Hand-over after Tuesday's visit.

The customer builds handling axes for a large packaging-machine maker and faces its price talks every year. They need a brushless servo motor with absolute feedback, without gearbox or brake: 10,000 a year. It is a middle-priced product. They want one version for all machines, because each variant costs them stock.

Ratings, on their 460 V drive:
- 0.9 N m continuous at stall, 2.8 N m peak, 0.39 kW at 7000 rpm.
- Rotor inertia no more than 0.00003 kg m²; cogging below 0.02 N m peak to peak.
- Radial load at the middle of the shaft end: 147 N at 7000 rpm or 275 N at 1000 rpm, for 20,000 hours.

It must fit what they have:
- Four M5 screws on a 63 mm circle, put in from the motor's side; 40 j6 pilot, 2.5 high.
- Shaft end 9 j6 x 20 with a 3 mm key and an M3 thread in its end.
- Existing M23 cables: 9-pole power, 17-pole feedback. These leave forward, sideways or rearward, depending on the machine.
- The drive reads 128 sine and cosine periods a turn plus serial multi-turn data, gives 9 V, and wants an over-temperature contact.

Room: motors stand in rows at 65 mm pitch. No part of the motor, cable plugs apart, may reach more than 175 mm behind the mounting face or 75 mm above the shaft axis, whichever way the cables leave. Mass up to 1.8 kg, since the motor rides on the moving axis.

Surroundings: 40 °C air, bolted to a metal plate, IP51 as delivered. On wet axes the customer fits a standard 12 x 24 x 7 shaft seal himself, so it needs a seat. Their fitters want to change a failed feedback unit without disturbing the winding or bearings.

On our side: we are a small motor works. The volume carries dies and moulds, but no automatic assembly line. Winding has to run on our present machines, whose needle is 1.2 mm thick.

## Design

**What the bolt circle leaves for torque**

The M5 screws go in from my side, so their heads need room beside the body. A head 8.5 across on a 63 circle reaches in to 27.25 mm from the axis. I cut corner reliefs that come in to 26.5 mm. With a 49 mm housing bore, 2.0 mm of wall remains there. A wider body gains no stator diameter, so I make it 55 square, well inside the 65 mm pitch.

Torque must therefore come from length. Half the stack length would need a bore √2 larger, about 39.6 mm, leaving 4.7 mm a side for teeth, yoke and copper. Inertia also grows with the fourth power of radius. I take a 28 mm bore and a 52 mm stack. At 0.9 N m the mean shear at the bore is 0.9 / (2π × 0.014² × 0.052) = 14 kPa, reasonable for a potted winding that gives its heat to the housing.

The steel core is 21 mm across: ½ × 0.141 kg × 10.5² mm² gives 0.8 × 10⁻⁵ kg m². Seventy grams of magnet at 11.9 mm add 1.0 × 10⁻⁵. With the rest of the shaft I expect 2.0 to 2.3 × 10⁻⁵.

**Winding with our needle**

Nine teeth and six poles allow one short coil on each tooth. Separate teeth would fill better, but they need other winding equipment and put nine joints into the magnetic circuit. I keep one toothed ring with 2 mm slot mouths and leave a 1.8 mm lane between neighbouring coils for the 1.2 mm needle. A T-shaped wedge later stands in that lane and parts the phases.

Each coil has 84 turns of 0.355 mm wire, three coils in series per phase. I estimate 0.42 N m per ampere of peak current with hot magnets, so stall takes 2.1 A, and 7.2 A gives 3.0 N m. At 7000 rpm the voltage is 0.42 × 733 / 1.5 = 205 V peak per phase, about 250 V rms between lines, and somewhat more with cold magnets. The 460 V drive has margin.

Nine slots against six poles cog 18 times a turn. A skewed stack would cure that, but twist the needle's lane and the wedges. Instead I split the magnets into four rows and turn each row 5° on from the last, which shares out one 20° period. An aramid band holds them, with 0.45 mm running gap.

The laminations are 0.5 mm M400-50A, stamped and interlocked in the die; their loss at 350 Hz must still be worked out. PPS end caps, aramid paper slot liners and epoxy insulate the coils.

**Bearings and shaft**

The front bearing's middle lies 24 mm behind the load and the rear one's 89 mm further back. The front therefore carries 147 × 113 / 89 = 187 N at full speed. A 6001 with 5.4 kN rating gives (5400 / 187)³ million turns, or about 57,000 hours on radial load alone. Preload takes some of that: 65 N at the least clearance makes 0.56 × 187 + 2 × 65 = 235 N, or about 29,000 hours. At 275 N and 1000 rpm the load is 349 N, which this preload does not raise, and the life about 62,000 hours.

The C45 shaft is turned in one piece with the core. Bending peaks near the front bearing: 275 × 24 / 170 mm³ = 39 MPa. The circlip groove sees 275 × 20 / 149 mm³ = 37 MPa; tripled for the notch that is 111 MPa, and C45 bears roughly 250 MPa in reversed bending.

Over the 89 mm span, 60 K makes aluminium outgrow steel by 0.06 mm, so only one bearing may be fixed. The front one is clamped by a screwed steel plate and held on the shaft by a circlip. The rear 6000 floats against a wave spring of about 40 N, and an O-ring in its seat keeps the outer ring from creeping round.

**Three bodies, four long screws**

A die-cast housing would need draft. One degree over 92 mm is 1.6 mm a side, where I have 2.0 mm of wall. So the housing is a 6063 extrusion, sawn and bored in one chucking, with the reliefs milled. The shields and cover have pockets, bosses and ribs, so they are A380 die castings; the shields are turned where they meet bearings and bores. Four M3 screws run from counterbores in the mounting face to threads in the rear shield. Their heads lie 0.3 mm below the face.

The stack is 0.08 mm oversize in its bore. Heating the housing to 180 °C opens it by 49 × 23 × 10⁻⁶ × 160 = 0.18 mm, enough even for the largest stack, 0.11 mm over. A 2 mm pin clocks it; if it took all the peak torque it would see 2800 / 24 = 117 N.

**Connectors that turn to suit the machine**

Fixed outlets would mean variants, so I buy M23 elbows that swivel 180° by hand, each over its own side. In line along the motor, with the first at 118 mm, where its leads just clear the rear bearing's hub, the second would stand 146 mm back and its mouth would reach 187 mm when turned rearward. Side by side, the two 25.6 mm bases take 53.6 mm of the 55 width. They stand on the rear shield, so the cover comes off without touching them.

**Encoder and leads**

The bought 36 mm encoder sits in a cone in the shaft's end. A rigid bracket would force shaft run-out into its bearings. A 0.3 mm stainless plate with eight thin arms holds it against turning and yields in the other directions. Slots in its ears give ±4° to set commutation.

Phase leads and thermal-switch leads pass the bulkhead in silicone grommets, with loops in the encoder's room. A shrunk sleeve guards the phases beside the spring plate. Encoder wires rise on the other side. The earth lead has its own screw and toothed washer.

**Assembly and service**

The stack gets caps, liners, coils and wedges. The connection ring carries terminals, star bar and thermal switch, and the wire ends are soldered to the terminals and the bar. The stator is shrunk in and potted. The rotor is banded, magnetised and balanced, then pressed into the front shield's bearing, and a fixture guides it into the stator. Rear shield and body screws follow, then leads and connectors while the encoder's room is empty, and last earth lug, encoder, gasket, cover and key. Threadlocker secures every screw but the earth screw.

To change the encoder, a fitter removes the cover, pulls one plug and undoes the centre screw and two ear screws. The new one's commutation angle is then set at the ears.

**Check against the brief**

- Stall 0.9 N m, peak 2.8 N m, 0.39 kW at 7000 rpm: to be tested in 40 °C air on a metal plate. I expect 54 W loss at stall and a winding near 120 °C.
- Inertia: met, at most about 2.3 × 10⁻⁵ kg m² of 3.0 × 10⁻⁵.
- Cogging: to be tested; estimate 0.01 N m.
- Radial load for 20,000 hours: the bearings' fatigue life is met by calculation, with 29,000 hours at the highest preload; the grease's life when warm is to be tested.
- Flange, pilot and shaft end: met, 63 mm circle, 40 j6 x 2.5 and 9 j6 x 20. Seal seat: the 24 mm bore is met, the shaft's land missed. At 4.4 m/s DIN 3760 wants 55 HRC, and the C45 is still soft; it must be hardened and ground there.
- Cables, feedback signals, supply and over-temperature contact: met by the bought units in poles, periods and voltage; pin layout and serial protocol must be checked against the customer's cables and drive.
- Pitch: met with the elbows forward or rearward, at 55 mm wide. Missed with one sideways, which reaches 55 mm from the axis, past the neighbour's side. In a row the elbows must be set before the neighbours are mounted. Before release I must ask the customer whether any machine takes cables sideways out of a row, or both to the same side; there they would have to leave forward or rearward and bend aside beyond the plug.
- Reach: met, 145 mm for the body and 159 mm with elbows rearward, of 175. Height above the axis: met, 67 mm of 75.
- Mass: met, about 1.6 kg of 1.8.
- IP51: to be tested. Without the optional seal, the front bearing's own lips close the shaft's way in.
- Encoder change: met, winding and bearings stay untouched. Present needle: met, 1.2 mm in a 1.8 mm lane; a trial must show that 84 turns fit.
- Price: not costed; I need quotes for bought parts and tools, and timed winding for 10,000 a year.

PET film suits about 130 °C and PBT about 140 °C, but the switch opens only at 140 °C and lags at peak torque, where the copper warms by 54 W × (2.8 / 0.9)² / (88 g × 0.39 J/gK) = 15 K a second. With them an overload could spoil the insulation between the 460 V winding and the housing. So the liners are aramid paper, and the end caps, wedges and connection ring are glass-filled PPS. Both stand 155 °C in lasting use, but cost more. Before release an overload test on the customer's drive must show that its current limit and the switch together keep the winding below that.

Two weak spots stay open. The smallest stacks lose their shrink fit when hot and rely on pin and resin, so the laminations' lower size limit must be raised. Bearing preload may fall anywhere from 20 to 65 N across the tolerances; the bearing maker must confirm 20 N at 7000 rpm, or I shim the spring.

design.py (build123d, millimetres) builds the pieces and their assembly, and ends with product, the parts list, where each made piece names the folder of its shop programs. Its other words: bodies: what moves as one, the first standing still; joins: how the copies of a body hold; joints: a tree, each at 0 in the pose drawn; holds_by: the pair that keeps a setting, or hand, or load; flexible: thin and springy; stops: copies that meet at the end of a range; cables: drawn only; order: each copy with the way it comes from, and how far; show: about six seconds of the product at work; stands: false if it is held, hung or bolted down; mounted: what a wall, door or bench holds; part_of: the larger machine; in_place: wound, tied or threaded where it sits; carries: the load of its use; yearly: how many are made in a year; spec: the ratings, loads, sizes and flows of such a product; drives: what moves each axis; tools: tool points with their payload; tolerances: datums, sizes and fits that matter, by piece. Part 1 of 3:

FILE: design.py
"""Brushless servo motor, 63 mm frame: 0.9 N m at stall, 7000 rpm, multi-turn encoder, two swivelling M23 connectors.

Pieces on the motor's axis have z along that axis toward the rear, y toward the connectors and x toward the power side.
Connector pieces stand on their pad with z up and the mouth toward -y.
"""
from functools import cache
from math import copysign, cos, degrees, hypot, lcm, radians, sin, tan

from build123d import *


# Body; stations are measured from the mounting face
SQUARE, CORNER_R, FLANGE_R, COVER_TOP_R = 55, 5, 4, 3.5
FLANGE_T, HOUSING_END, SHIELD_END, BODY_END = 9, 101, 131, 145
BOLT_CIRCLE, BOLT_HOLE, PILOT_D, PILOT_H = 63, 5.8, 40, 2.5
SEAL_D, SEAL_W, SEAL_AT = 24, 7, 1.5  # seat of the optional DIN 3760 seal 12 x 24 x 7, sunk until its lips ride on the 12 land either way round
SEAL_END, SEAL_LEAD_D, SEAL_LEAD_L = SEAL_AT + SEAL_W, 10.2, 1.9  # the shaft's lead-in to DIN 3760
RELIEF_END, RELIEF_AT, RELIEF_R, RELIEF_BLEND = 49.5, 17, 6, 0.76
GROOVE_FROM, GROOVE_TO, GROOVE_DEEP = 6, 11.5, 1
VOID_D, VOID_AT = 3, 23.5
TIE_CIRCLE, TIE_ANGLE, TIE_LENGTH = 55, 30, 105
M3, M3_CORE, M3_CLEAR, M3_HEAD_BORE, HEAD_DEEP, TAP_RUN_OUT = 3, 2.5, 3.4, 6, 3.3, 0.8
TIE_TAP, TIE_THREAD, TIE_SHANK = 8.2, 12, 2.68
TIE_HEAD_D, TIE_HEAD_H, TIE_KEY, TIE_KEY_DEEP = 5.5, 3, 2.5, 1.6  # head as ISO 4762
DOWEL_D, DOWEL_L, DOWEL_AT, DOWEL_ANGLE, DOWEL_DEEP = 2, 6, 26.8, 250, 4.5
CORE_D, CORE_DEEP, TIE_CORE_D = 3.8, 7, 3.1  # cored holes in the back of the flange
LEAD_IN = 0.4
STOCK, DRAFT_OUT, DRAFT_IN, CAST_R = 0.5, 1, 3, 0.8  # die castings
FRONT_BORE, STATOR_D = 48, 49
SPIGOT_L, SPIGOT_PLAY, SPIGOT_INSIDE = 5.5, 0.08, 21.2
CORD, CORD_DEEP, CORD_GROOVE_W, CORD_GROOVE_AT = 1.5, 1.2, 2, 1.5  # O-rings on the spigots

# Bearings (bore, outside, width, outside of the inner ring)
FRONT_BEARING, FRONT_BEARING_AT = (12, 28, 8, 17.1), 10  # 6001
REAR_BEARING, REAR_BEARING_AT = (10, 26, 8, 15.1), 99  # 6000
FRONT_BEARING_END = FRONT_BEARING_AT + FRONT_BEARING[2]
NIP = 0.2  # the outer ring stands this far out of its seat, so the plate clamps even one that is 0.12 narrow
FRONT_HUB_END = FRONT_BEARING_END - NIP
FRONT_HUB_R, FRONT_WEB_BORE, FRONT_WEB_AT, POCKET_DRAFT = 16.5, 21, 3, 2.5
PLATE_D, PLATE_BORE, PLATE_T, PLATE_CIRCLE, PLATE_ANGLE, PLATE_TAP, PLATE_BOSS = 43, 23, 1.52, 35, 62, 7.5, 30
CREEP_CORD, CREEP_DEEP, CREEP_GROOVE_W, CREEP_GROOVE_AT = 1, 0.8, 1.5, 1  # an O-ring in the rear seat lets the outer ring slide, but not creep round
CIRCLIP_GROOVE, CIRCLIP_T, CIRCLIP_SLOT = 11.5, 1, 1.1  # DIN 471, 12 x 1
WAVE_D, WAVE_BORE, WAVE_T, WAVE_ROOM, WAVE_PRESS = 25.6, 20, 0.3, 1.5, 1
SEAT_BAND, SPAN_BAND = 0.03, 0.05  # plus or minus, on the seats' depths and on the lengths between the bearings: they set the preload

# Shaft
SHAFT_D, SHAFT_OUT, SHAFT_CHAMFER, SHAFT_TAP, CENTRE_D = 9, 20, 0.5, 9, 3.8  # IEC 60072 shaft end 9 x 20, j6
TAP_RELIEF_D, TAP_RELIEF_L = 3.3, SHAFT_TAP - 2 * M3  # the end's M3 is relieved at its mouth, so that the tap cuts only 2 d
KEY_W, KEY_L, KEY_FROM, KEYWAY_DEEP, KEYWAY_END, KEY_ANGLE = 3, 14, -19, 1.8, -3.4, 8  # DIN 6885 B
COLLAR_D, CORE_SEAT, MAGNET_STOP_D, MAGNET_STOP_L, NECK_D, SHAFT_END = 16, 21, 21.8, 1.5, 13, 110
TAPER_D, TAPER_SMALL, TAPER_L, TAPER_TAP = 6.5, 4.5, 6, 14  # encoder cone 1:3
PRESS, K5, P9 = 0.03, 0.005, 0.02  # interference of terminals, bearings and key
FRONT_JOURNAL, REAR_JOURNAL, KEYWAY_W = FRONT_BEARING[0] + K5, REAR_BEARING[0] + K5, KEY_W - P9

# Stator and rotor
STACK_AT, LAMINATION_T, LAMINATIONS, SHRINK = 29.5, 0.5, 104, 0.08
STACK_L = LAMINATION_T * LAMINATIONS
STACK_END = STACK_AT + STACK_L
TEETH, FIRST_TOOTH, STATOR_BORE = 9, 270, 28
TOOTH_PITCH = 360 / TEETH
TOOTH_W, SHOE_AT, SLOT_FLOOR, SLOT_MOUTH, SLOT_R = 4.8, 14.7, 21.5, 2, 0.5
PEG_AT, PEG_ANGLE, PEG_D, PEG_HOLE, PEG_L = 22.8, 2 * TOOTH_PITCH, 1.4, 1.5, 2  # with the notch, one small cut-out behind each phase
INTERLOCK_AT, INTERLOCK_D, INTERLOCK_H, INTERLOCK_GRIP = 21, 1.5, 0.25, 0.02  # half-sheared pegs stack the sheets in line
STATOR_PIN_L, STATOR_PIN_AT, NOTCH_W, NOTCH_PLAY = 4, STACK_END - 3, DOWEL_D + 0.1, 0.15  # a pin in the housing's floor clocks the stack
STATOR_PIN_HOLE, NOTCH_FLOOR = DOWEL_D - 0.02, SQUARE / 2 - STATOR_PIN_L - NOTCH_PLAY
LINER_T, LINER_R, LINER_LIP = 0.25, 0.3, 2
NEEDLE_LANE = 1.8  # stays free between two coils for the 1.2 winding needle, then takes the wedge
WEDGE_W, WEDGE_T, WEDGE_ROOT, WEDGE_TIP, WEDGE_OVER = 4.6, 0.5, 1.3, 1, 3
COIL_FROM = SHOE_AT + LINER_T + WEDGE_T
CAP_D, CAP_T, CAP_SADDLE, CAP_H, CAP_HORN_H, CAP_WALL_IN, CAP_WALL_OUT, CAP_DRAFT = 47.4, 1.2, 1.2, 7.5, 5, 22.05, 23, 0.5
CAP_GATE_AT = CAP_D / 2 - 0.5  # a flat opposite the notch keeps the gate's vestige inside the rim, clear of the housing's bore
SLIT_W, SLIT_ANGLE, LINK_LEVELS, LINK_R = 2, 10.5, (1.9, 3.5, 5.1), 23.25  # each phase passes from coil to coil at a level of its own
RING_T, RING_BORE, RING_KEYS, RING_KEY_W, RING_KEY_L = 1.5, 28.6, (0, 120, 200), 2.5, 1.2
RING_AT = STACK_END + CAP_H
RING_TOP = RING_AT + RING_T
TAG_AT, TERMINAL_ANGLES, STAR_ANGLE, SWITCH_ANGLE = 17.5, (4, 35, 66), 280, 130
PHASE_STARTS, PHASE_ENDS = (350, 30, 70), ((16.3, 235), (18.3, 270), (18.3, 305))  # first teeth of V, W, U; (radius, angle) where each leaves its last coil
START_ANGLES, LEAD_AT, LEAD_ANGLES = (354, 25, 76), 18, (22, 35, 48)  # where the starts rise through the ring, and the leads through the bulkhead
TAG_T, TAG_W, TAG_H, TANG_W, STAR_W, STAR_H, STAR_TANG = 0.91, 3, 2.8, 2, 4.2, 2.5, 3
TAG_HOLE, TAG_HOLE_AT = 1.1, 1.3
POTTING_END = RING_TOP + TAG_H + 1.5  # the resin covers every live part
WIRE_D, WIRE_BEND, WIRE_SLOT, WIRE_ABOVE = 0.4, 1.3, 1, 0.7
SWITCH_FROM, SWITCH_TO, SWITCH_W, SWITCH_T, SWITCH_LEADS = 15.5, 21.6, 6.4, 2.6, (17.75, 18.85)
POCKET_FLOOR, POCKET_WALL, POCKET_H = 0.8, 1, 1.5  # the ring's pocket parts the switch and its leads from the winding
MAGNET_T, MAGNET_W, POLES, MAGNET_ROWS, BAND_T = 2.8, 10.2, 6, 4, 0.25
MAGNET_L = STACK_L / MAGNET_ROWS
ROW_STEP = 360 / lcm(TEETH, POLES) / MAGNET_ROWS  # the rows share out one period of the cogging, and so cancel it

# Rear shield and cover
SHIELD_L = SHIELD_END - HOUSING_END
SHIELD_BACK = SQUARE - 2 * SHIELD_L * tan(radians(DRAFT_OUT))  # the draft narrows shield and cover toward the rear
ROOM_HALF, ROOM_TOP, ROOM_DRAFT, BULKHEAD_T, RIB_R, RIB_DRAFT = 24.6, 22.4, 2, 3, 2.7, 1.5
REAR_HUB_R, REAR_HUB_END, REAR_HUB_BORE, BOSS_R = 15.3, 111, 19, 3.2
WINDOW_AT, WINDOW_W, WINDOW_ARC, WINDOW_ANGLES = 18.3, 4.2, 28, (35, SWITCH_ANGLE)
GROMMET_BORE, GROMMET_LIP, GROMMET_FLANGE_T = 2.4, 0.4, 1
EARTH_PLACE, EARTH_TAP, WASHER_T = (0, -19.5), 6, 0.4
LUG_D, LUG_T, LUG_L, LUG_BARREL_D, LUG_BARREL_L = 6, 0.8, 11, 3.2, 5  # DIN 46234 3-1
COVER_SCREW, COVER_SCREW_L, COVER_TAP = (22.2, 14.5), 20, 9.4
COVER_PEG, COVER_PEG_D, COVER_PEG_L, COVER_PEG_HOLE, COVER_PEG_DEEP = (14, 24.6), 2.4, 2.6, 2.6, 2.3
COVER_WALL, COVER_HEAD_DEEP, COVER_DRAFT, COVER_EDGE_R = 2.8, 1.7, 1.5, 1
GASKET_T, GASKET_GAP, GASKET_BORE, GASKET_PEG_HOLE, GASKET_WAY, GASKET_WAY_D = 1, 0.8, 45, 2.6, (15.3, 17.7), 8.6
COVER_L = BODY_END - SHIELD_END - GASKET_GAP

# Encoder
ENCODER_D, ENCODER_AT, ENCODER_L, ENCODER_SHAFT_D, ENCODER_SCREW_L = 36, 115, 25, 8, 40
ENCODER_SCREW_AT, ENCODER_HOLES, ENCODER_PAD_D, ENCODER_PAD_H = 137, 13.2, 5.4, 0.6
SOCKET_AT, PLUG_END, PLUG_L, PLUG_PITCH = 135.5, 21.6, 8, 1.2  # behind the shield's rim, where fingers reach the plug once the cover is off
SPRING_T, SPRING_EARS, SPRING_EAR_FROM, SPRING_EAR_END, SPRING_EAR_W, SPRING_NECK_W, EAR_TAP = 0.3, 21.1, 15.5, 23.7, 9, 4, 5.6
SPRING_BORE, SPRING_ARM_W, SPRING_SLIT, SPRING_SLIT_L, SPRING_R, SPRING_SET = 10, 0.6, 0.9, 22, 0.4, 4
SPRING_AT = ENCODER_AT - SPRING_T

# Connectors: M23 x 1 receptacles, turned by hand
SWIVEL_AT, SWIVEL_APART, FEEDBACK_TURN, SWIVEL_RANGE = 118, 28, 6, 180
BASE_W, BASE_HOLES, BASE_EAR, BASE_H, BASE_TAP, BASE_RIB_R = 25.6, 19.8, 3, 9, 5.8, 2.4
PAD_SEAT, PAD_SEAT_DEEP, LEAD_HOLE = 20, 1.2, 14
BASE_CORD, BASE_RING_BORE = 1, 21
SWIVEL_NECK, SWIVEL_NECK_END, SWIVEL_SEAL_AT, STOP_ANGLE = 19, 16, 12.8, 20
KNEE_D, KNEE_FROM, KNEE_FLATS, ELBOW_D, ELBOW_AXIS, ELBOW_BORE = 25, 9.4, 11.1, 26, 26, 18
HOOD_FRONT, TAIL_END, TAIL_HALF, TAIL_SEAM, HOOD_SCREW_AT, HOOD_SCREW_SEAT = -22.7, 13.9, 5.5, 34.5, 11.2, 37
MOUTH, BARREL_D, BARREL_BORE, THREAD_D, THREAD_END, BARREL_SHANK = -41, 21.7, 19.8, 23, 12.5, 5
POWER_PLAIN, FEEDBACK_PLAIN, INSERT_FACE, INSERT_BACK = 4.5, 1.5, 10.5, 19
POWER_PINS = ((-5.8, -1.2), (-3, 4.5), (3, 4.5), (5.8, -1.2))  # earth, then U, V, W; their tips are level, and the cable plug's earth socket makes first
POWER_SPARES = ((0, 0), (-4.2, -4.8), (-1.5, -6.2), (1.5, -6.2), (4.2, -4.8))
SIGNAL_OUTER, SIGNAL_INNER, SIGNAL_USED = 6.2, 3.1, (1, 2, 3, 4, 5, 6, 11, 12, 13, 14)
PIN_BACK, POWER_CAVITY, SIGNAL_CAVITY = 23, 2.8, 1.6
SHROUD_END = 27.5  # the power insert's chambers run on past the crimps: 6 mm of air and creepage to the shell
CLIP_AT, CLIP_L, CLIP_T, CLIP_PRESS = 14, 3, 0.3, 0.2  # earthing spring
FLUTE_ANGLES, FLUTE_FROM, FLUTE_L, DRIVER_WAY = (26, 38, 50, 62), -20, 21, 6.2
PHASE_D, SIGNAL_D, LEAD_BEND = 1.6, 0.9, 3.2  # 0.5 mm2 and AWG 28 leads in 600 V PTFE; bend radius in diameters
BUNDLE_AT, BUNDLE_D, BUNDLE_SLEEVE_AT, BUNDLE_SLEEVE_L, BUNDLE_SLEEVE_T = 28, 4, 3.5, 12, 0.4  # leads gathered on each swivel axis
GUARD_R, GUARD_ANGLE, GUARD_AT = 20.8, 24, 113  # a third sleeve takes the phase leads past the torque plate's ear, clear of it over its whole setting

UP = (Align.CENTER, Align.CENTER, Align.MIN)
DOWN = (Align.CENTER, Align.CENTER, Align.MAX)
CUT = Mode.SUBTRACT


def polar(r, angle):
    return r * cos(radians(angle)), r * sin(radians(angle))


def turned_by(point, angle):
    return Vector(*point).rotate(Axis.Z, angle)


def slope(length, angle):
    return length * tan(radians(angle))


BOLT_PLACES = [polar(BOLT_CIRCLE / 2, 45 + 90 * k) for k in range(4)]
TIE_PLACES = [polar(TIE_CIRCLE / 2, TIE_ANGLE + 90 * k) for k in range(4)]
CORE_PLACES = [(y, x) for x, y in TIE_PLACES]
DOWEL_PLACE = polar(DOWEL_AT, DOWEL_ANGLE)
PLATE_PLACES = [polar(PLATE_CIRCLE / 2, PLATE_ANGLE + 90 * k) for k in range(4)]
COVER_PLACES = [(i * COVER_SCREW[0], j * COVER_SCREW[1]) for i in (1, -1) for j in (1, -1)]
PEG_PLACES = [(i * COVER_PEG[0], COVER_PEG[1]) for i in (1, -1)]
EAR_PLACES = [(i * SPRING_EARS, 0) for i in (1, -1)]
ENCODER_PLACES = [(0, j * ENCODER_HOLES) for j in (1, -1)]
BASE_PLACES = [(i * BASE_HOLES / 2, j * BASE_HOLES / 2) for i in (1, -1) for j in (1, -1)]
PADS = [Plane((i * SWIVEL_APART / 2, SQUARE / 2, SWIVEL_AT - HOUSING_END), (1, 0, 0), (0, 1, 0)) for i in (1, -1)]
TOOTH_ANGLES = [FIRST_TOOTH + k * TOOTH_PITCH for k in range(TEETH)]
MAGNET_ANGLES = [(row, 90 + 360 / POLES * k + ROW_STEP * (row - (MAGNET_ROWS - 1) / 2)) for row in range(MAGNET_ROWS) for k in range(POLES)]
SIGNAL_PLACES = [*(polar(SIGNAL_OUTER, 90 - 360 / 11 * (k + 0.5)) for k in range(11)), *(polar(SIGNAL_INNER, 90 - 72 * k) for k in range(5)), (0, 0)]


def half_section(*points):
    """A closed outline of (radius, z) points, to revolve about z."""
    with BuildSketch(Plane.XZ) as section:
        Polygon(*points, align=None)
    return section.sketch


def tapered_core(d, z, depth, draft=DRAFT_IN):
    """Half section of a core pin that is d across at z and narrows over depth (negative: toward -z)."""
    return half_section((0, z), (d / 2, z), (d / 2 - slope(abs(depth), draft), z + depth), (0, z + depth))


def root(builder, z, d):
    """The circle about z at that height whose size is nearest to d."""
    circles = [e for e in builder.edges().filter_by(GeomType.CIRCLE) if (e.arc_center - Vector(0, 0, z)).length < 1e-3]
    return min(circles, key=lambda e: abs(2 * e.radius - d))


def spigot_profile(bore, face, way, length=SPIGOT_L):
    """A spigot's outside from its root at face, with O-ring groove and lead-in."""
    r, floor = (bore - SPIGOT_PLAY) / 2, bore / 2 - CORD_DEEP
    steps = [(r, 0), (r, CORD_GROOVE_AT), (floor, CORD_GROOVE_AT), (floor, CORD_GROOVE_AT + CORD_GROOVE_W), (r, CORD_GROOVE_AT + CORD_GROOVE_W),
             (r, length - LEAD_IN), (r - LEAD_IN, length)]
    return [(radius, face + way * z) for radius, z in steps]


# ---------------------------------------------------------------- front shield

FRONT_BORE_PROFILE = [
    (SEAL_D / 2 + LEAD_IN, -PILOT_H), (SEAL_D / 2, LEAD_IN - PILOT_H), (SEAL_D / 2, SEAL_END), (FRONT_WEB_BORE / 2, SEAL_END),
    (FRONT_WEB_BORE / 2, FRONT_BEARING_AT), (FRONT_BEARING[1] / 2, FRONT_BEARING_AT), (FRONT_BEARING[1] / 2, FRONT_HUB_END - LEAD_IN),
    (FRONT_BEARING[1] / 2 + LEAD_IN, FRONT_HUB_END)]
PILOT_PROFILE = [(PILOT_D / 2 - LEAD_IN, -PILOT_H), (PILOT_D / 2, LEAD_IN - PILOT_H), (PILOT_D / 2, 0)]
FRONT_SPIGOT_PROFILE = spigot_profile(FRONT_BORE, FLANGE_T, 1, FRONT_HUB_END - FLANGE_T)


def front_shield_casting():
    face, back, top = -STOCK, FLANGE_T + STOCK, FRONT_HUB_END + STOCK
    with BuildPart() as casting:
        with BuildSketch(Plane.XY.offset(back)):
            RectangleRounded(SQUARE, SQUARE, FLANGE_R)
        extrude(amount=face - back, taper=DRAFT_OUT)
        revolve(tapered_core(PILOT_D + 2.4 * STOCK, face, -PILOT_H), Axis.Z)
        revolve(tapered_core(FRONT_BORE + 3 * STOCK, back, top - back, 2), Axis.Z)
        revolve(tapered_core(SEAL_D - STOCK, face - PILOT_H, SEAL_END + PILOT_H, POCKET_DRAFT), Axis.Z, mode=CUT)
        revolve(tapered_core(FRONT_BEARING[1] - STOCK, top, FRONT_BEARING_AT - FRONT_HUB_END), Axis.Z, mode=CUT)
        revolve(tapered_core(FRONT_WEB_BORE - STOCK, FRONT_BEARING_AT + STOCK, -4), Axis.Z, mode=CUT)
        with BuildSketch(Plane.XY.offset(top)):  # four pockets between hub and spigot
            for k in range(4):
                SlotArc(CenterArc((0, 0), (FRONT_HUB_R + SPIGOT_INSIDE) / 2, PLATE_ANGLE + PLATE_BOSS / 2 + 90 * k, 90 - PLATE_BOSS, mode=Mode.PRIVATE), SPIGOT_INSIDE - FRONT_HUB_R)
        extrude(amount=FRONT_WEB_AT - top, taper=POCKET_DRAFT, mode=CUT)
        fillet(casting.edges().filter_by_position(Axis.Z, FRONT_WEB_AT - 0.01, FRONT_WEB_AT + 0.01), CAST_R)
        with Locations([(x, y, face) for x, y in BOLT_PLACES]):
            Cone((BOLT_HOLE - STOCK) / 2, (BOLT_HOLE - STOCK) / 2 - slope(back - face, DRAFT_IN), back - face, align=UP, mode=CUT)
        with Locations([(x, y, face) for x, y in TIE_PLACES]):
            Cone((M3_HEAD_BORE - STOCK) / 2, (M3_HEAD_BORE - 2.4 * STOCK) / 2, HEAD_DEEP, align=UP, mode=CUT)
        for places, d, deep in ((CORE_PLACES, CORE_D, CORE_DEEP), (TIE_PLACES, TIE_CORE_D, back - face - HEAD_DEEP)):
            with Locations([(x, y, back) for x, y in places]):
                Cone(d / 2 - slope(deep, DRAFT_IN - 0.5), d / 2, deep, align=DOWN, mode=CUT)
        fillet([root(casting, z, d) for z, d in ((face, PILOT_D + 2.4 * STOCK), (back, FRONT_BORE + 3 * STOCK))], CAST_R)
        fillet([root(casting, z, d) for z, d in ((SEAL_END - STOCK, SEAL_D), (FRONT_BEARING_AT + STOCK, FRONT_BEARING[1]))], STOCK)
    return casting.part


def make_front_shield():
    with BuildPart() as shield:
        add(front_shield_casting())
        revolve(half_section((0, -5), (0, -PILOT_H), *PILOT_PROFILE, (SQUARE, 0), (SQUARE, -5)), Axis.Z, mode=CUT)
        revolve(half_section((SQUARE, FLANGE_T), *FRONT_SPIGOT_PROFILE, (0, FRONT_HUB_END), (0, 20), (SQUARE, 20)), Axis.Z, mode=CUT)
        revolve(half_section((0, -PILOT_H), *FRONT_BORE_PROFILE, (0, FRONT_HUB_END)), Axis.Z, mode=CUT)
        with Locations(Plane.XY.rotated((0, 180, 0))):
            with Locations([(-x, y) for x, y in BOLT_PLACES]):
                Hole(BOLT_HOLE / 2)
            with Locations([(-x, y) for x, y in TIE_PLACES]):
                CounterBoreHole(M3_CLEAR / 2, M3_HEAD_BORE / 2, HEAD_DEEP)
        with Locations([(x, y, FRONT_HUB_END) for x, y in PLATE_PLACES]):
            Cylinder(M3 / 2, PLATE_TAP, align=DOWN, mode=CUT)
            Cylinder(M3_CORE / 2, PLATE_TAP + TAP_RUN_OUT, align=DOWN, mode=CUT)
        with Locations((*DOWEL_PLACE, FLANGE_T)):
            Cylinder(DOWEL_D / 2, DOWEL_DEEP, align=DOWN, mode=CUT)
    return shield.part


def make_bearing_plate():
    with BuildPart() as plate:
        with BuildSketch():
            Circle(PLATE_D / 2)
            Circle(PLATE_BORE / 2, mode=CUT)
            with Locations(PLATE_PLACES):
                Circle(M3_CLEAR / 2, mode=CUT)
        extrude(amount=PLATE_T)
    return plate.part


# ---------------------------------------------------------------- housing (z = 0 at its front end)

HOUSING_L = HOUSING_END - FLANGE_T
HOUSING_BORE_PROFILE = [
    (FRONT_BORE / 2 + LEAD_IN, 0), (FRONT_BORE / 2, 2 * LEAD_IN), (FRONT_BORE / 2, STACK_AT - FLANGE_T), (STATOR_D / 2, STACK_AT - FLANGE_T),
    (STATOR_D / 2, HOUSING_L - 2 * LEAD_IN), (STATOR_D / 2 + LEAD_IN, HOUSING_L)]
VOID_PLACES = [(i * VOID_AT, j * VOID_AT) for i in (1, -1) for j in (1, -1)]


def housing_outline():
    """The extrusion's outside as (x, y, corner radius)."""
    half, floor, lean = SQUARE / 2, SQUARE / 2 - GROOVE_DEEP, 0.3
    groove = [(half, GROOVE_FROM, 0.4), (floor, GROOVE_FROM + lean, 0.4), (floor, GROOVE_TO - lean, 0.4), (half, GROOVE_TO, 0.4)]
    side = [(half, -half, CORNER_R), *((x, -y, r) for x, y, r in groove[::-1]), *groove, (half, half, CORNER_R)]
    return side + [(-x, -y, r) for x, y, r in side]


def rounded_outline(corners):
    """A sketch through (x, y, corner radius) points."""
    with BuildSketch() as outline:
        Polygon(*[(x, y) for x, y, _ in corners], align=None)
        for x, y, r in corners:
            if r:
                fillet(outline.vertices().sort_by_distance((x, y, 0))[0], r)
    return outline.sketch


def make_housing():
    with BuildPart() as reliefs:  # room for the mounting screws and their key
        with BuildSketch():
            with GridLocations(2 * RELIEF_AT + 30, 2 * RELIEF_AT + 30, 2, 2):
                RectangleRounded(30, 30, RELIEF_R)
        extrude(amount=RELIEF_END - FLANGE_T)
        fillet(reliefs.edges().group_by(Axis.Z)[-1], RELIEF_BLEND)
    with BuildPart() as housing:
        with BuildSketch():
            add(rounded_outline(housing_outline()))
            with Locations(TIE_PLACES):
                Circle(M3_CLEAR / 2, mode=CUT)
            with Locations(VOID_PLACES):
                Circle(VOID_D / 2, mode=CUT)
        extrude(amount=HOUSING_L)
        revolve(half_section((0, 0), *HOUSING_BORE_PROFILE, (0, HOUSING_L)), Axis.Z, mode=CUT)
        add(reliefs.part, mode=CUT)
        with Locations((*DOWEL_PLACE, 0), (*DOWEL_PLACE, HOUSING_L)):
            Cylinder(DOWEL_D / 2 + 0.05, 2 * DOWEL_DEEP, mode=CUT)
        with Locations(Plane.XZ.offset(SQUARE / 2)):  # reamed under size, so that the stator's pin stays tight when hot
            with Locations((0, STATOR_PIN_AT - FLANGE_T)):
                Hole(STATOR_PIN_HOLE / 2, STATOR_PIN_L)
    return housing.part


# ---------------------------------------------------------------- rear shield (z = 0 at its joint with the housing)

REAR_HUB_FROM, REAR_HUB_TO = REAR_BEARING_AT - HOUSING_END, REAR_HUB_END - HOUSING_END
REAR_SEAT_END = REAR_HUB_FROM + REAR_BEARING[2] + WAVE_ROOM
REAR_BORE_PROFILE = [
    (REAR_BEARING[1] / 2 + LEAD_IN, REAR_HUB_FROM), (REAR_BEARING[1] / 2, REAR_HUB_FROM + LEAD_IN), (REAR_BEARING[1] / 2, REAR_SEAT_END), (REAR_HUB_BORE / 2, REAR_SEAT_END)]
EAR_SEAT = SPRING_AT - HOUSING_END


def room_outline(rib):
    """Mouth of the encoder's room, round the ribs that take the cover screws; the upper ribs run on under the outer connector screws."""
    tip, y, corner = COVER_SCREW[0] - rib, COVER_SCREW[1], (SWIVEL_APART + BASE_HOLES) / 2 - BASE_RIB_R
    side = [(ROOM_HALF, -ROOM_HALF, 2.5), (ROOM_HALF, -y - rib, 2), (tip, -y - rib, rib - 0.2), (tip, rib - y, rib - 0.2), (ROOM_HALF, rib - y, 2),
            (ROOM_HALF, y - rib, 2), (tip, y - rib, rib - 0.2), (tip, y + 1.5, 2.5), (corner, y + 4, 2), (corner, ROOM_TOP, 2)]
    return rounded_outline(side + [(-x, y, r) for x, y, r in side[::-1]])


def encoder_room():
    """The hollow behind the bulkhead, round the bearing hub and the bosses."""
    back = SHIELD_L + STOCK
    bosses = [(EAR_PLACES[0], (ROOM_HALF, 0), EAR_SEAT), (EAR_PLACES[1], (-ROOM_HALF, 0), EAR_SEAT), ((0, -REAR_HUB_R), (0, -ROOM_HALF), REAR_HUB_TO),
              (TIE_PLACES[3], (TIE_PLACES[3][0], -SQUARE / 2), TIE_TAP + 3), (DOWEL_PLACE, (DOWEL_PLACE[0], -SQUARE / 2), DOWEL_DEEP + 3)]
    inner_screws = [(i * (SWIVEL_APART - BASE_HOLES) / 2, SQUARE / 2 - BASE_TAP + 0.3, BULKHEAD_T) for i in (1, -1)]
    with BuildPart() as room:
        extrude(Plane.XY.offset(back) * room_outline(RIB_R), amount=BULKHEAD_T - back, taper=ROOM_DRAFT)
        revolve(tapered_core(2 * (REAR_HUB_R + slope(REAR_HUB_TO - BULKHEAD_T, DRAFT_IN)), BULKHEAD_T, REAR_HUB_TO - BULKHEAD_T), Axis.Z, mode=CUT)
        for place, wall, top in bosses:
            with BuildSketch(Plane.XY.offset(BULKHEAD_T)):
                SlotCenterPoint((Vector(place) + Vector(wall)) / 2, place, 2 * (BOSS_R + slope(top - BULKHEAD_T, DRAFT_IN)))
            extrude(amount=top - BULKHEAD_T, taper=DRAFT_IN, mode=CUT)
        with Locations(inner_screws):
            Cone(BASE_RIB_R + slope(back - BULKHEAD_T, RIB_DRAFT), BASE_RIB_R, back - BULKHEAD_T, align=UP, mode=CUT)
        with Locations((*TIE_PLACES[1], BULKHEAD_T)):
            Cone(RIB_R + slope(TIE_TAP - 1, DRAFT_IN), RIB_R, TIE_TAP - 1, align=UP, mode=CUT)
    return room.part


def window(width):
    """An arc between bearing hub and spigot, with its middle on x."""
    with BuildSketch() as arc:
        SlotArc(CenterArc((0, 0), WINDOW_AT, -WINDOW_ARC / 2, WINDOW_ARC, mode=Mode.PRIVATE), width)
    return arc.sketch


def lead_holes():
    """The two openings from the connector pad into the encoder's room."""
    with BuildPart() as holes:
        for pad in PADS:
            with Locations(pad.offset(STOCK)):
                Cone(LEAD_HOLE / 2 - slope(8, DRAFT_IN), LEAD_HOLE / 2, 8, align=DOWN)
    return holes.part


@cache
def rear_shield_casting():
    front, back, half = -STOCK, SHIELD_L + STOCK, SQUARE / 2
    with BuildPart() as casting:
        extrude(Plane.XY.offset(front) * rounded_outline([(half, -half, CORNER_R), (half, half + 2, 0), (-half, half + 2, 0), (-half, -half, CORNER_R)]),
                amount=back - front, taper=DRAFT_OUT)
        split(bisect_by=Plane.XZ.offset(-half - STOCK))  # the pad is formed by a slide, without draft
        revolve(tapered_core(STATOR_D + 3 * STOCK, front, -SPIGOT_L), Axis.Z)
        revolve(tapered_core(2 * (SPIGOT_INSIDE + slope(SPIGOT_L, DRAFT_IN)), front - SPIGOT_L, SPIGOT_L), Axis.Z, mode=CUT)
        revolve(tapered_core(2 * REAR_HUB_R, front, REAR_HUB_FROM - front), Axis.Z)
        fillet([root(casting, front, d) for d in (STATOR_D + 3 * STOCK, 2 * SPIGOT_INSIDE, 2 * REAR_HUB_R)], STOCK)
        add(encoder_room(), mode=CUT)
        revolve(tapered_core(REAR_BEARING[1] - STOCK, REAR_HUB_FROM, REAR_SEAT_END - STOCK - REAR_HUB_FROM), Axis.Z, mode=CUT)
        fillet(root(casting, REAR_SEAT_END - STOCK, REAR_BEARING[1]), STOCK)
        revolve(tapered_core(REAR_HUB_BORE, REAR_HUB_TO, -5), Axis.Z, mode=CUT)
        for angle in WINDOW_ANGLES:  # for the phase and the sensor leads
            extrude(Pos(0, 0, BULKHEAD_T) * Rot(0, 0, angle) * window(WINDOW_W), amount=front - BULKHEAD_T, taper=DRAFT_IN, mode=CUT)
        add(lead_holes(), mode=CUT)
    return casting.part


def make_rear_shield():
    with BuildPart() as shield:
        add(rear_shield_casting())
        revolve(half_section((SQUARE, 0), *spigot_profile(STATOR_D, 0, -1), (0, -SPIGOT_L), (0, -10), (SQUARE, -10)), Axis.Z, mode=CUT)
        revolve(half_section((0, REAR_HUB_FROM), *REAR_BORE_PROFILE[:-1], (0, REAR_SEAT_END)), Axis.Z, mode=CUT)
        with Locations((0, 0, CREEP_GROOVE_AT)):
            Cylinder(REAR_BEARING[1] / 2 + CREEP_DEEP, CREEP_GROOVE_W, align=UP, mode=CUT)
        split(bisect_by=Plane.XY.offset(SHIELD_L), keep=Keep.BOTTOM)
        split(bisect_by=Plane.XZ.offset(-SQUARE / 2))
        with Locations(*PADS):
            Cylinder(PAD_SEAT / 2, PAD_SEAT_DEEP, align=DOWN, mode=CUT)
            with Locations(BASE_PLACES):  # blind, since they lie outside the O-rings
                Cylinder(M3 / 2, BASE_TAP, align=DOWN, mode=CUT)
                Cylinder(M3_CORE / 2, BASE_TAP + TAP_RUN_OUT, align=DOWN, mode=CUT)
        with Locations(TIE_PLACES):
            Cylinder(M3 / 2, TIE_TAP, align=UP, mode=CUT)
            Cylinder(M3_CORE / 2, TIE_TAP + TAP_RUN_OUT, align=UP, mode=CUT)
        with Locations(DOWEL_PLACE):
            Cylinder(DOWEL_D / 2, DOWEL_DEEP, align=UP, mode=CUT)
        for places, z, deep in ((COVER_PLACES, SHIELD_L, COVER_TAP), (EAR_PLACES, EAR_SEAT, EAR_TAP), ([EARTH_PLACE], REAR_HUB_TO, EARTH_TAP)):
            with Locations([(x, y, z) for x, y in places]):
                Cylinder(M3 / 2, deep, align=DOWN, mode=CUT)
                Cylinder(M3_CORE / 2, deep + TAP_RUN_OUT, align=DOWN, mode=CUT)
        with Locations([(x, y, SHIELD_L) for x, y in PEG_PLACES]):
            Cylinder(COVER_PEG_HOLE / 2, COVER_PEG_DEEP, align=DOWN, mode=CUT)
    return shield.part


def make_lead_grommet():
    """Lines a window of the bulkhead; z = 0 lies under its flange."""
    deep = BULKHEAD_T + STOCK
    neck = WINDOW_W - 2 * slope(deep, DRAFT_IN)
    with BuildPart() as grommet:
        extrude(window(WINDOW_W + 2 * GROMMET_LIP), amount=GROMMET_FLANGE_T)
        extrude(window(neck), amount=-deep)
        extrude(Pos(0, 0, -deep) * window(neck + 2 * GROMMET_LIP), amount=-GROMMET_FLANGE_T, taper=25)
        extrude(window(GROMMET_BORE), amount=2 * deep, both=True, mode=CUT)
    return grommet.part


COVER_CORNERS = [(i * SHIELD_BACK / 2, j * SHIELD_BACK / 2, COVER_TOP_R if j > 0 else CORNER_R) for i, j in ((1, -1), (1, 1), (-1, 1), (-1, -1))]


def make_rear_cover():
    with BuildPart() as cover:
        with BuildSketch():
            add(rounded_outline(COVER_CORNERS))
        extrude(amount=COVER_L, taper=COVER_DRAFT)
        fillet(cover.edges().group_by(Axis.Z)[-1], COVER_EDGE_R)
        extrude(Rot(0, 180, 0) * room_outline(BOSS_R), amount=COVER_WALL - COVER_L, taper=DRAFT_IN, mode=CUT)
        fillet(cover.edges().filter_by_position(Axis.Z, COVER_L - COVER_WALL - 0.01, COVER_L - COVER_WALL + 0.01), CAST_R)
        seat = COVER_L - COVER_HEAD_DEEP
        with Locations([(x, y, seat) for x, y in COVER_PLACES]):
            Cone(M3_HEAD_BORE / 2, M3_HEAD_BORE / 2 + 0.2, COVER_HEAD_DEEP, align=UP, mode=CUT)
            Cone(M3_CLEAR / 2 + slope(seat, DRAFT_IN) / 2, M3_CLEAR / 2 - 0.1, seat, align=DOWN, mode=CUT)
        with Locations(PEG_PLACES):
            Cone(COVER_PEG_D / 2 - 0.2, COVER_PEG_D / 2, COVER_PEG_L, align=DOWN)
    return cover.part


def gasket_opening():
    """Round the encoder, with a way for the leads in each upper corner."""
    with BuildSketch() as opening:
        Circle(GASKET_BORE / 2)
        with Locations([(i * GASKET_WAY[0], GASKET_WAY[1]) for i in (1, -1)]):
            Circle(GASKET_WAY_D / 2)
        fillet(opening.vertices().filter_by(lambda v: v.Y > 1 and abs(hypot(v.X, v.Y) - GASKET_BORE / 2) < 0.01), 1)
    return opening.sketch


def make_cover_gasket():
    with BuildPart() as gasket:
        with BuildSketch():
            add(rounded_outline(COVER_CORNERS))
            add(gasket_opening(), mode=CUT)
            with Locations(COVER_PLACES):
                Circle(M3_CLEAR / 2, mode=CUT)
            with Locations(PEG_PLACES):
                Circle(GASKET_PEG_HOLE / 2, mode=CUT)
        extrude(amount=GASKET_T)
    return gasket.part


# ---------------------------------------------------------------- rotor (the shaft's z = 0 is the mounting face)

CIRCLIP_AT = FRONT_BEARING_AT - CIRCLIP_SLOT
SHAFT_FRONT_PROFILE = [
    (SHAFT_D / 2 - SHAFT_CHAMFER, -SHAFT_OUT), (SHAFT_D / 2, SHAFT_CHAMFER - SHAFT_OUT), (SHAFT_D / 2, 0), (SEAL_LEAD_D / 2, 0),
    (FRONT_JOURNAL / 2, SEAL_LEAD_L), (FRONT_JOURNAL / 2, FRONT_BEARING_END), (COLLAR_D / 2, FRONT_BEARING_END), (COLLAR_D / 2, STACK_AT - MAGNET_STOP_L),
    (MAGNET_STOP_D / 2, STACK_AT - MAGNET_STOP_L)]
SHAFT_REAR_PROFILE = [
    (REAR_JOURNAL / 2 - LEAD_IN, SHAFT_END), (REAR_JOURNAL / 2, SHAFT_END - 2 * LEAD_IN), (REAR_JOURNAL / 2, REAR_BEARING_AT), (NECK_D / 2, REAR_BEARING_AT),
    (NECK_D / 2, STACK_END + LEAD_IN), (CORE_SEAT / 2 - LEAD_IN, STACK_END + LEAD_IN), (CORE_SEAT / 2, STACK_END), (CORE_SEAT / 2, STACK_AT), (MAGNET_STOP_D / 2, STACK_AT)]


def make_shaft():
    """The rotor's core is turned with it; the first row of magnets lies against a low collar."""
    with BuildPart() as shaft:
        revolve(half_section((0, -SHAFT_OUT), *SHAFT_FRONT_PROFILE, *SHAFT_REAR_PROFILE[::-1], (0, SHAFT_END)), Axis.Z)
        revolve(half_section((CIRCLIP_GROOVE / 2, CIRCLIP_AT), (COLLAR_D, CIRCLIP_AT), (COLLAR_D, FRONT_BEARING_AT), (CIRCLIP_GROOVE / 2, FRONT_BEARING_AT)), Axis.Z, mode=CUT)
        with Locations((0, 0, -SHAFT_OUT)):
            Cylinder(M3 / 2, SHAFT_TAP, align=UP, mode=CUT)
            Cylinder(M3_CORE / 2, SHAFT_TAP + TAP_RUN_OUT, align=UP, mode=CUT)
            Cylinder(TAP_RELIEF_D / 2, TAP_RELIEF_L, align=UP, mode=CUT)
            Cone(CENTRE_D / 2, 0, CENTRE_D / 2, align=UP, mode=CUT)
        with Locations((0, 0, SHAFT_END)):
            Cone(TAPER_SMALL / 2, TAPER_D / 2, TAPER_L, align=DOWN, mode=CUT)
            Cylinder(TAPER_SMALL / 2, TAPER_L + 1, align=DOWN, mode=CUT)
            Cylinder(M3 / 2, TAPER_TAP, align=DOWN, mode=CUT)
            Cylinder(M3_CORE / 2, TAPER_TAP + TAP_RUN_OUT, align=DOWN, mode=CUT)
        with BuildSketch(Plane.XZ.offset(KEYWAY_DEEP - SHAFT_D / 2)):
            with Locations((0, -SHAFT_OUT)):
                SlotOverall(2 * (SHAFT_OUT + KEYWAY_END), KEYWAY_W, rotation=90)
        extrude(amount=-KEY_W, mode=CUT)
    return shaft.part


def make_key():
    with BuildPart() as key:
        Box(KEY_W, KEY_W, KEY_L, align=(Align.CENTER, Align.MIN, Align.MIN))
        chamfer(key.edges().filter_by(Axis.Z), 0.2)
    return key.part


def make_magnet():
    with BuildPart() as magnet:
        with BuildSketch():
            Circle(CORE_SEAT / 2 + MAGNET_T)
            Circle(CORE_SEAT / 2, mode=CUT)
            Rectangle(CORE_SEAT, MAGNET_W, align=(Align.MIN, Align.CENTER), mode=Mode.INTERSECT)
        extrude(amount=MAGNET_L)
    return magnet.part


def make_rotor_band():
    with BuildPart() as band:
        Cylinder(CORE_SEAT / 2 + MAGNET_T + BAND_T, STACK_L, align=UP)
        Hole(CORE_SEAT / 2 + MAGNET_T)
    return band.part


def make_inner_ring(bore, outside, width, parting):
    with BuildPart() as ring:
        Cylinder(parting / 2, width, align=UP)
        Hole(bore / 2)
        chamfer(ring.edges().filter_by(GeomType.CIRCLE).group_by(SortBy.RADIUS)[0], 0.3)
        with Locations((0, 0, width / 2)):
            Torus(parting / 2 - 0.5, 1.4)
    return ring.part


def make_outer_ring(bore, outside, width, parting):
    with BuildPart() as ring:
        Cylinder(outside / 2, width, align=UP)
        chamfer(ring.edges().filter_by(GeomType.CIRCLE), 0.3)
        Hole(parting / 2 + 0.05)
        with Locations((0, 0, width / 2)):
            Torus(parting / 2 - 0.5, 1.45, mode=CUT)
    return ring.part


def make_circlip():
    with BuildPart() as clip:
        with BuildSketch():
            with Locations((0, -0.35)):
                Circle(CIRCLIP_GROOVE / 2 + 1.35)
            with Locations([polar(7.1, 90 + side * 17) for side in (1, -1)]):
                Circle(1.5)
                Circle(0.7, mode=CUT)
            Circle(CIRCLIP_GROOVE / 2, mode=CUT)
            Rectangle(1.6, 10, align=(Align.CENTER, Align.MIN), mode=CUT)
        extrude(amount=CIRCLIP_T)
    return clip.part


def make_wave_spring():
    """Three waves of 57 N/mm, drawn WAVE_PRESS higher than their room. Narrow bearings, their end play and heat take some of that back,
    which leaves 40 N of preload, and 20 N at the worst sizes."""
    rise = WAVE_ROOM + WAVE_PRESS - WAVE_T
    rims = [Edge.make_spline([Vector(*polar(d / 2, a), rise * (1 + cos(radians(3 * a))) / 2) for a in range(0, 360, 10)], periodic=True) for d in (WAVE_BORE, WAVE_D)]
    with BuildPart() as spring:
        add(Solid.extrude(Face.make_surface_from_curves(*rims), (0, 0, WAVE_T)))
    return spring.part


def make_o_ring(bore, cord):
    with BuildPart() as ring:
        Torus((bore + cord) / 2, cord / 2)
    return ring.part


# ---------------------------------------------------------------- stator (a tooth lies along x; a slot's pieces have the slot along x)

def beside_tooth(along, across):
    """A point of the slot on x, measured along and across the tooth below it."""
    point = turned_by((along, across), -TOOTH_PITCH / 2)
    return point.X, point.Y


HALF_COS, HALF_SIN = cos(radians(TOOTH_PITCH / 2)), sin(radians(TOOTH_PITCH / 2))


def along_tooth(x, across):
    """How far along a tooth a point lies that has this x in the slot beside it."""
    return (x - across * HALF_SIN) / HALF_COS


def slot_x(along, y):
    """The x in a slot of a point that lies this far along the tooth and y from the slot's middle."""
    return (along - y * HALF_SIN) / HALF_COS


def slot_wall(inset, radius):
    """Corners of a slot's lower half, at the shoe and at the floor, set in by inset."""
    flank = TOOTH_W / 2 + inset
    return [(*beside_tooth(along, flank), radius) for along in (SHOE_AT + inset, along_tooth(SLOT_FLOOR - inset, flank))]


def both_sides(half):
    return half + [(x, -y, r) for x, y, r in half[::-1]]


def slot_corners():
    return both_sides([(STATOR_BORE / 2 - 1, -SLOT_MOUTH / 2, 0), (slot_x(SHOE_AT, SLOT_MOUTH / 2), -SLOT_MOUTH / 2, 0.3), *slot_wall(0, SLOT_R)])


PEG_SPOTS = [polar(PEG_AT, side * PEG_ANGLE) for side in (1, -1)]
INTERLOCK_SPOTS = [polar(INTERLOCK_AT, 120 * k) for k in range(3)]
NOTCH_CORNERS = both_sides([(STATOR_D / 2 + 0.4, -NOTCH_W / 2, 0), (NOTCH_FLOOR, -NOTCH_W / 2, 0.3)])


def toothed_ring(outside, bore):
    with BuildSketch() as ring:
        Circle(outside / 2)
        Circle(bore / 2, mode=CUT)
        with PolarLocations(0, TEETH, TOOTH_PITCH / 2):
            add(rounded_outline(slot_corners()), mode=CUT)
        add(rounded_outline(NOTCH_CORNERS), mode=CUT)
    return ring.sketch


def make_lamination():
    with BuildPart() as lamination:
        extrude(toothed_ring(STATOR_D + SHRINK, STATOR_BORE), amount=LAMINATION_T)
        with Locations(PEG_SPOTS):
            Hole(PEG_HOLE / 2)
        with Locations(INTERLOCK_SPOTS):
            Cylinder(INTERLOCK_D / 2, LAMINATION_T + INTERLOCK_H, align=UP)
            Cylinder((INTERLOCK_D - INTERLOCK_GRIP) / 2, INTERLOCK_H, align=UP, mode=CUT)
    return lamination.part


LINER_L = STACK_L + 2 * CAP_T
WEDGE_L = LINER_L + 2 * WEDGE_OVER
WEDGE_UNDER = slot_x(SHOE_AT + LINER_T, NEEDLE_LANE / 2)


def liner_faces():
    """Corners of the liner's outer and inner face, from lip to lip; the lips end over the shoes' tips."""
    return [both_sides([(*beside_tooth(SHOE_AT + inset, TOOTH_W / 2 + LINER_LIP), 0), *slot_wall(inset, LINER_R + LINER_T - inset)]) for inset in (0, LINER_T)]


def make_slot_liner():
    outer, inner = liner_faces()
    with BuildPart() as liner:
        extrude(rounded_outline(outer + inner[::-1]), amount=LINER_L, dir=(0, 0, 1))
    return liner.part


def make_slot_wedge():
    """A drawn profile, pushed in after winding: its wings lap the liner's lips and shut the slot, and its stem stands between the two phases."""
    wing, root, tip = WEDGE_W / 2, WEDGE_ROOT / 2, WEDGE_TIP / 2
    half = [(WEDGE_UNDER, -NEEDLE_LANE / 2, 0), (slot_x(SHOE_AT + LINER_T, wing), -wing, 0), (slot_x(COIL_FROM, wing), -wing, 0), (slot_x(COIL_FROM, root), -root, 0.3),
            (SLOT_FLOOR - LINER_T - 0.1, -tip, 0.3)]
    with BuildPart() as wedge:
        extrude(rounded_outline(both_sides(half)), amount=WEDGE_L, dir=(0, 0, 1))
    return wedge.part


def cap_wall(draft):
    """The end cap's wall behind the coils. The wire leaves a coil through a slit, whose depth sets its level, and runs round outside to the next."""
    with BuildPart() as wall:
        lean = slope(CAP_H - CAP_T, draft)
        revolve(half_section((CAP_WALL_IN, CAP_T), (CAP_WALL_OUT, CAP_T), (CAP_WALL_OUT - lean, CAP_H), (CAP_WALL_IN + lean, CAP_H)), Axis.Z)
        slits = [(k * TOOTH_PITCH + side * SLIT_ANGLE, SLIT_W, LINK_LEVELS[k % 3] - WIRE_D / 2) for k in range(TEETH) for side in (1, -1)]
        for angle, width, floor in [*slits, *((angle, RING_KEY_W + 0.1, CAP_H - RING_KEY_L - 0.2) for angle in RING_KEYS)]:
            with BuildSketch(Plane.YZ.rotated((0, 0, angle)).offset(CAP_WALL_IN - 1)):
                with Locations((0, floor)):
                    Trapezoid(width + 2 * slope(CAP_H, 2 * CAP_DRAFT), CAP_H, 90 + 2 * CAP_DRAFT, align=(Align.CENTER, Align.MIN))
        extrude(amount=3, mode=CUT)
    return wall.part


def cap_saddle(draft):
    """Rounds the end of a tooth for the wire; the horn keeps the coil off the rotor and off the wedges' way."""
    with BuildPart() as saddle:
        with Locations((SHOE_AT, 0, CAP_T)):
            Box(CAP_WALL_IN + 0.3 - SHOE_AT, TOOTH_W - 0.2, CAP_SADDLE, align=(Align.MIN, Align.CENTER, Align.MIN))
        fillet(saddle.edges().filter_by(Axis.X).group_by(Axis.Z)[-1], 1)
        with BuildSketch(Plane.XY.offset(CAP_T)):
            with Locations((COIL_FROM, 0)):
                Rectangle(COIL_FROM - STATOR_BORE / 2 - 0.2, TOOTH_W, align=(Align.MAX, Align.CENTER))
        extrude(amount=CAP_HORN_H - CAP_T, taper=draft)
    return saddle.part

def make_end_cap():
    """Insulates one end of the stack; z = 0 lies on the last lamination."""
    with BuildPart() as cap:
        extrude(toothed_ring(CAP_D, STATOR_BORE + 0.2), amount=CAP_T)
        split(bisect_by=Plane.YZ.offset(-CAP_GATE_AT))
        add(cap_wall(CAP_DRAFT))
        with PolarLocations(0, TEETH):
            add(cap_saddle(CAP_DRAFT))
        with Locations(PEG_SPOTS):
            Cone(PEG_D / 2 - 0.1, PEG_D / 2, PEG_L, align=DOWN)
        with Locations(INTERLOCK_SPOTS):
            Cylinder(INTERLOCK_D / 2 + 0.15, INTERLOCK_H + 0.1, align=UP, mode=CUT)
    return cap.part


COIL_INSIDE, COIL_FLOOR = TOOTH_W / 2 + LINER_T, SLOT_FLOOR - LINER_T
COIL_WIDEST = COIL_FLOOR * HALF_COS + NEEDLE_LANE / 2 * HALF_SIN


def coil_flank(along):
    """How far the winding reaches from the middle of its tooth."""
    return (along * HALF_SIN - NEEDLE_LANE / 2) / HALF_COS


def coil_top(along):
    return STACK_END + CAP_T + CAP_SADDLE + coil_flank(along) - COIL_INSIDE


COIL_OUTSIDE = [(COIL_FROM, coil_flank(COIL_FROM)), (COIL_WIDEST, coil_flank(COIL_WIDEST)), (along_tooth(COIL_FLOOR, COIL_INSIDE), COIL_INSIDE)]


def make_coil():
    """z = 0 in the middle of the stack."""
    with BuildPart() as coil:
        section = rounded_outline([(along, across, 0.35) for along, across in ((COIL_FROM, COIL_INSIDE), *COIL_OUTSIDE[::-1])])
        extrude(section, amount=LINER_L / 2, dir=(0, 0, 1))
        revolve(Pos(0, 0, LINER_L / 2) * section, Axis((0, COIL_INSIDE - CAP_SADDLE, LINER_L / 2), (1, 0, 0)), 90)
        extrude(coil.faces().filter_by(Plane.XZ).sort_by(Axis.Y)[0], amount=COIL_INSIDE - CAP_SADDLE)
        mirror(about=Plane.XZ)
        mirror(about=Plane.XY)
    return coil.part


def coil_links():
    """(level, angle where it leaves a coil, angle where it enters the next) of the six unbroken links; each phase takes every third tooth."""
    return [(LINK_LEVELS[round((tooth - FIRST_TOOTH) / TOOTH_PITCH) % 3], tooth + SLIT_ANGLE, tooth + 3 * TOOTH_PITCH - SLIT_ANGLE)
            for first in PHASE_STARTS for tooth in (first, first + 3 * TOOTH_PITCH)]


def phase_ends():
    """(radius, angle where it rises from its coil, angle where it meets its tag) of the three starts and the three ends."""
    ends = [*((TAG_AT, *pair) for pair in zip(START_ANGLES, TERMINAL_ANGLES)), *((r, angle, STAR_ANGLE) for r, angle in PHASE_ENDS)]
    return [(r, angle, angle + turn - copysign(degrees(TAG_T / 2 / r), turn)) for r, angle, tag in ends for turn in [(tag - angle + 180) % 360 - 180]]


def switch_outline(grow):
    with BuildSketch() as outline:
        with Locations(((SWITCH_FROM + SWITCH_TO) / 2, 0)):
            RectangleRounded(SWITCH_TO - SWITCH_FROM + 2 * grow, SWITCH_W + 2 * grow, 1 + grow)
    return outline.sketch


@cache
def make_connection_ring():
    """Carries the terminals and the thermal switch; z = 0 lies on the rear end cap. The six wire ends are laid in from the bore."""
    with BuildPart() as ring:
        Cylinder(CAP_D / 2, RING_T, align=UP)
        Hole(RING_BORE / 2)
        with BuildSketch():  # three keys, unevenly spaced, centre and clock it
            for angle in RING_KEYS:
                with PolarLocations(CAP_WALL_OUT, 1, FIRST_TOOTH + angle):
                    Rectangle(1.4, RING_KEY_W, align=(Align.MAX, Align.CENTER))
        extrude(amount=-RING_KEY_L, taper=5)
        extrude(Pos(0, 0, RING_T) * Rot(0, 0, SWITCH_ANGLE) * switch_outline(POCKET_WALL + 0.1), amount=POCKET_H)
        extrude(Pos(0, 0, POCKET_FLOOR) * Rot(0, 0, SWITCH_ANGLE) * switch_outline(0.1), amount=SWITCH_T, mode=CUT)
        with BuildSketch():
            for r, angle, _ in phase_ends():
                SlotCenterPoint(polar(RING_BORE / 2, angle), polar(r, angle), WIRE_SLOT)
            for angle, tang in (*((angle, TANG_W) for angle in TERMINAL_ANGLES), (STAR_ANGLE, STAR_TANG)):
                with PolarLocations(TAG_AT, 1, angle):
                    Rectangle(tang - 2 * PRESS, TAG_T)
        extrude(amount=RING_T, mode=CUT)
    return ring.part


def tag_corners(width, height, tang):
    """A flat tag on y = 0; its tang is pressed into the ring, and the resin closes over it."""
    half = [(tang / 2 - 0.25, -RING_T, 0), (tang / 2, LEAD_IN - RING_T, 0), (tang / 2, 0, 0), (width / 2, 0, 0), (width / 2, height, 0.5)]
    return half + [(-x, y, r) for x, y, r in half[::-1]]


def make_phase_terminal():
    with BuildPart() as terminal:
        extrude(rounded_outline(tag_corners(TAG_W, TAG_H, TANG_W)), amount=TAG_T)
        with Locations((0, TAG_HOLE_AT)):
            Hole(TAG_HOLE / 2)
    return terminal.part


def make_star_bar():
    with BuildPart() as bar:
        extrude(rounded_outline(tag_corners(STAR_W, STAR_H, STAR_TANG)), amount=TAG_T)
    return bar.part


def make_thermal_switch():
    with BuildPart() as switch:
        extrude(switch_outline(0), amount=SWITCH_T)
    return switch.part


CAP_PLACES = [Pos(0, 0, STACK_AT) * Rot(0, 0, FIRST_TOOTH) * Rot(180, 0, 0), Pos(0, 0, STACK_END) * Rot(0, 0, FIRST_TOOTH)]
COIL_PLACES = [Pos(0, 0, STACK_AT + STACK_L / 2) * Rot(0, 0, a) for a in TOOTH_ANGLES]
LINER_PLACES = [Pos(0, 0, STACK_AT - CAP_T) * Rot(0, 0, a + TOOTH_PITCH / 2) for a in TOOTH_ANGLES]
WEDGE_PLACES = [Pos(0, 0, -WEDGE_OVER) * place for place in LINER_PLACES]
*TERMINAL_PLACES, STAR_PLACE = [Pos(*polar(TAG_AT, a), RING_TOP) * Rot(0, 0, a) * Rot(90, 0, 0) * Pos(0, 0, -TAG_T / 2) for a in (*TERMINAL_ANGLES, STAR_ANGLE)]
SWITCH_PLACE = Pos(0, 0, RING_AT + POCKET_FLOOR) * Rot(0, 0, SWITCH_ANGLE)
SWITCH_TOP = RING_AT + POCKET_FLOOR + SWITCH_T


def lead_root(phase):
    """Corners of a phase lead from its terminal to the bulkhead: the middle one stands on its terminal, the outer two leave theirs sideways."""
    tag, rise = TERMINAL_ANGLES[phase], polar(LEAD_AT, LEAD_ANGLES[phase])
    if tag == LEAD_ANGLES[phase]:
        return [(*rise, RING_TOP + TAG_H), (*rise, HOUSING_END)]
    face = tuple(turned_by((TAG_AT, copysign(TAG_T / 2, LEAD_ANGLES[phase] - tag), RING_TOP + TAG_HOLE_AT), tag))
    return [face, (*rise, face[2]), (*rise, HOUSING_END)]


def wound_tooth():
    """The room that one coil takes, with its saddles."""
    with BuildPart() as tooth:
        for along, across in ((COIL_FROM - 0.1, coil_flank(COIL_FROM - 0.1)), *COIL_OUTSIDE[1:]):
            with BuildSketch(Plane.YZ.offset(along)):
                corner = across - COIL_INSIDE + CAP_SADDLE
                RectangleRounded(2 * across, LINER_L + 2 * corner, corner)
        loft(ruled=True)
    return tooth.part


def wire_ways():
    """The room that the links, the wire ends and the leads take in the resin."""
    gap = WIRE_D + 0.1
    ways = [Pos(*polar(r, SWITCH_ANGLE), SWITCH_TOP) * Solid.make_cylinder(SIGNAL_D / 2 + 0.02, CAP_H) for r in SWITCH_LEADS]
    for level, start, end in coil_links():
        z = STACK_END + level - WIRE_D / 2
        ways.append(sector(CAP_WALL_OUT - 0.1, LINK_R + gap / 2, z, z + gap, start, end - start))
        ways += [Rot(0, 0, a) * Pos(COIL_WIDEST - 0.5, -SLIT_W / 2 - 0.2, z) * Solid.make_box(LINK_R + gap - COIL_WIDEST + 0.3, SLIT_W + 0.4, gap) for a in (start, end)]
    for r, start, end in phase_ends():
        ways.append(Pos(*polar(r, start), coil_top(r) - 1) * Solid.make_cylinder(0.4, RING_TOP + 2 - coil_top(r)))
        ways.append(sector(r - gap / 2, r + gap / 2, RING_TOP, RING_TOP + 1, min(start, end), abs(end - start)))
    for phase in range(3):
        with BuildPart() as way:
            with BuildLine() as path:
                if len(corners := lead_root(phase)) > 2:
                    FilletPolyline(*corners, radius=LEAD_BEND * PHASE_D)
                else:
                    Line(*corners)
            with BuildSketch(Plane(path.line @ 0, z_dir=path.line % 0)):
                Circle(PHASE_D / 2 + 0.02)
            sweep()
        ways.append(way.part)
    return ways
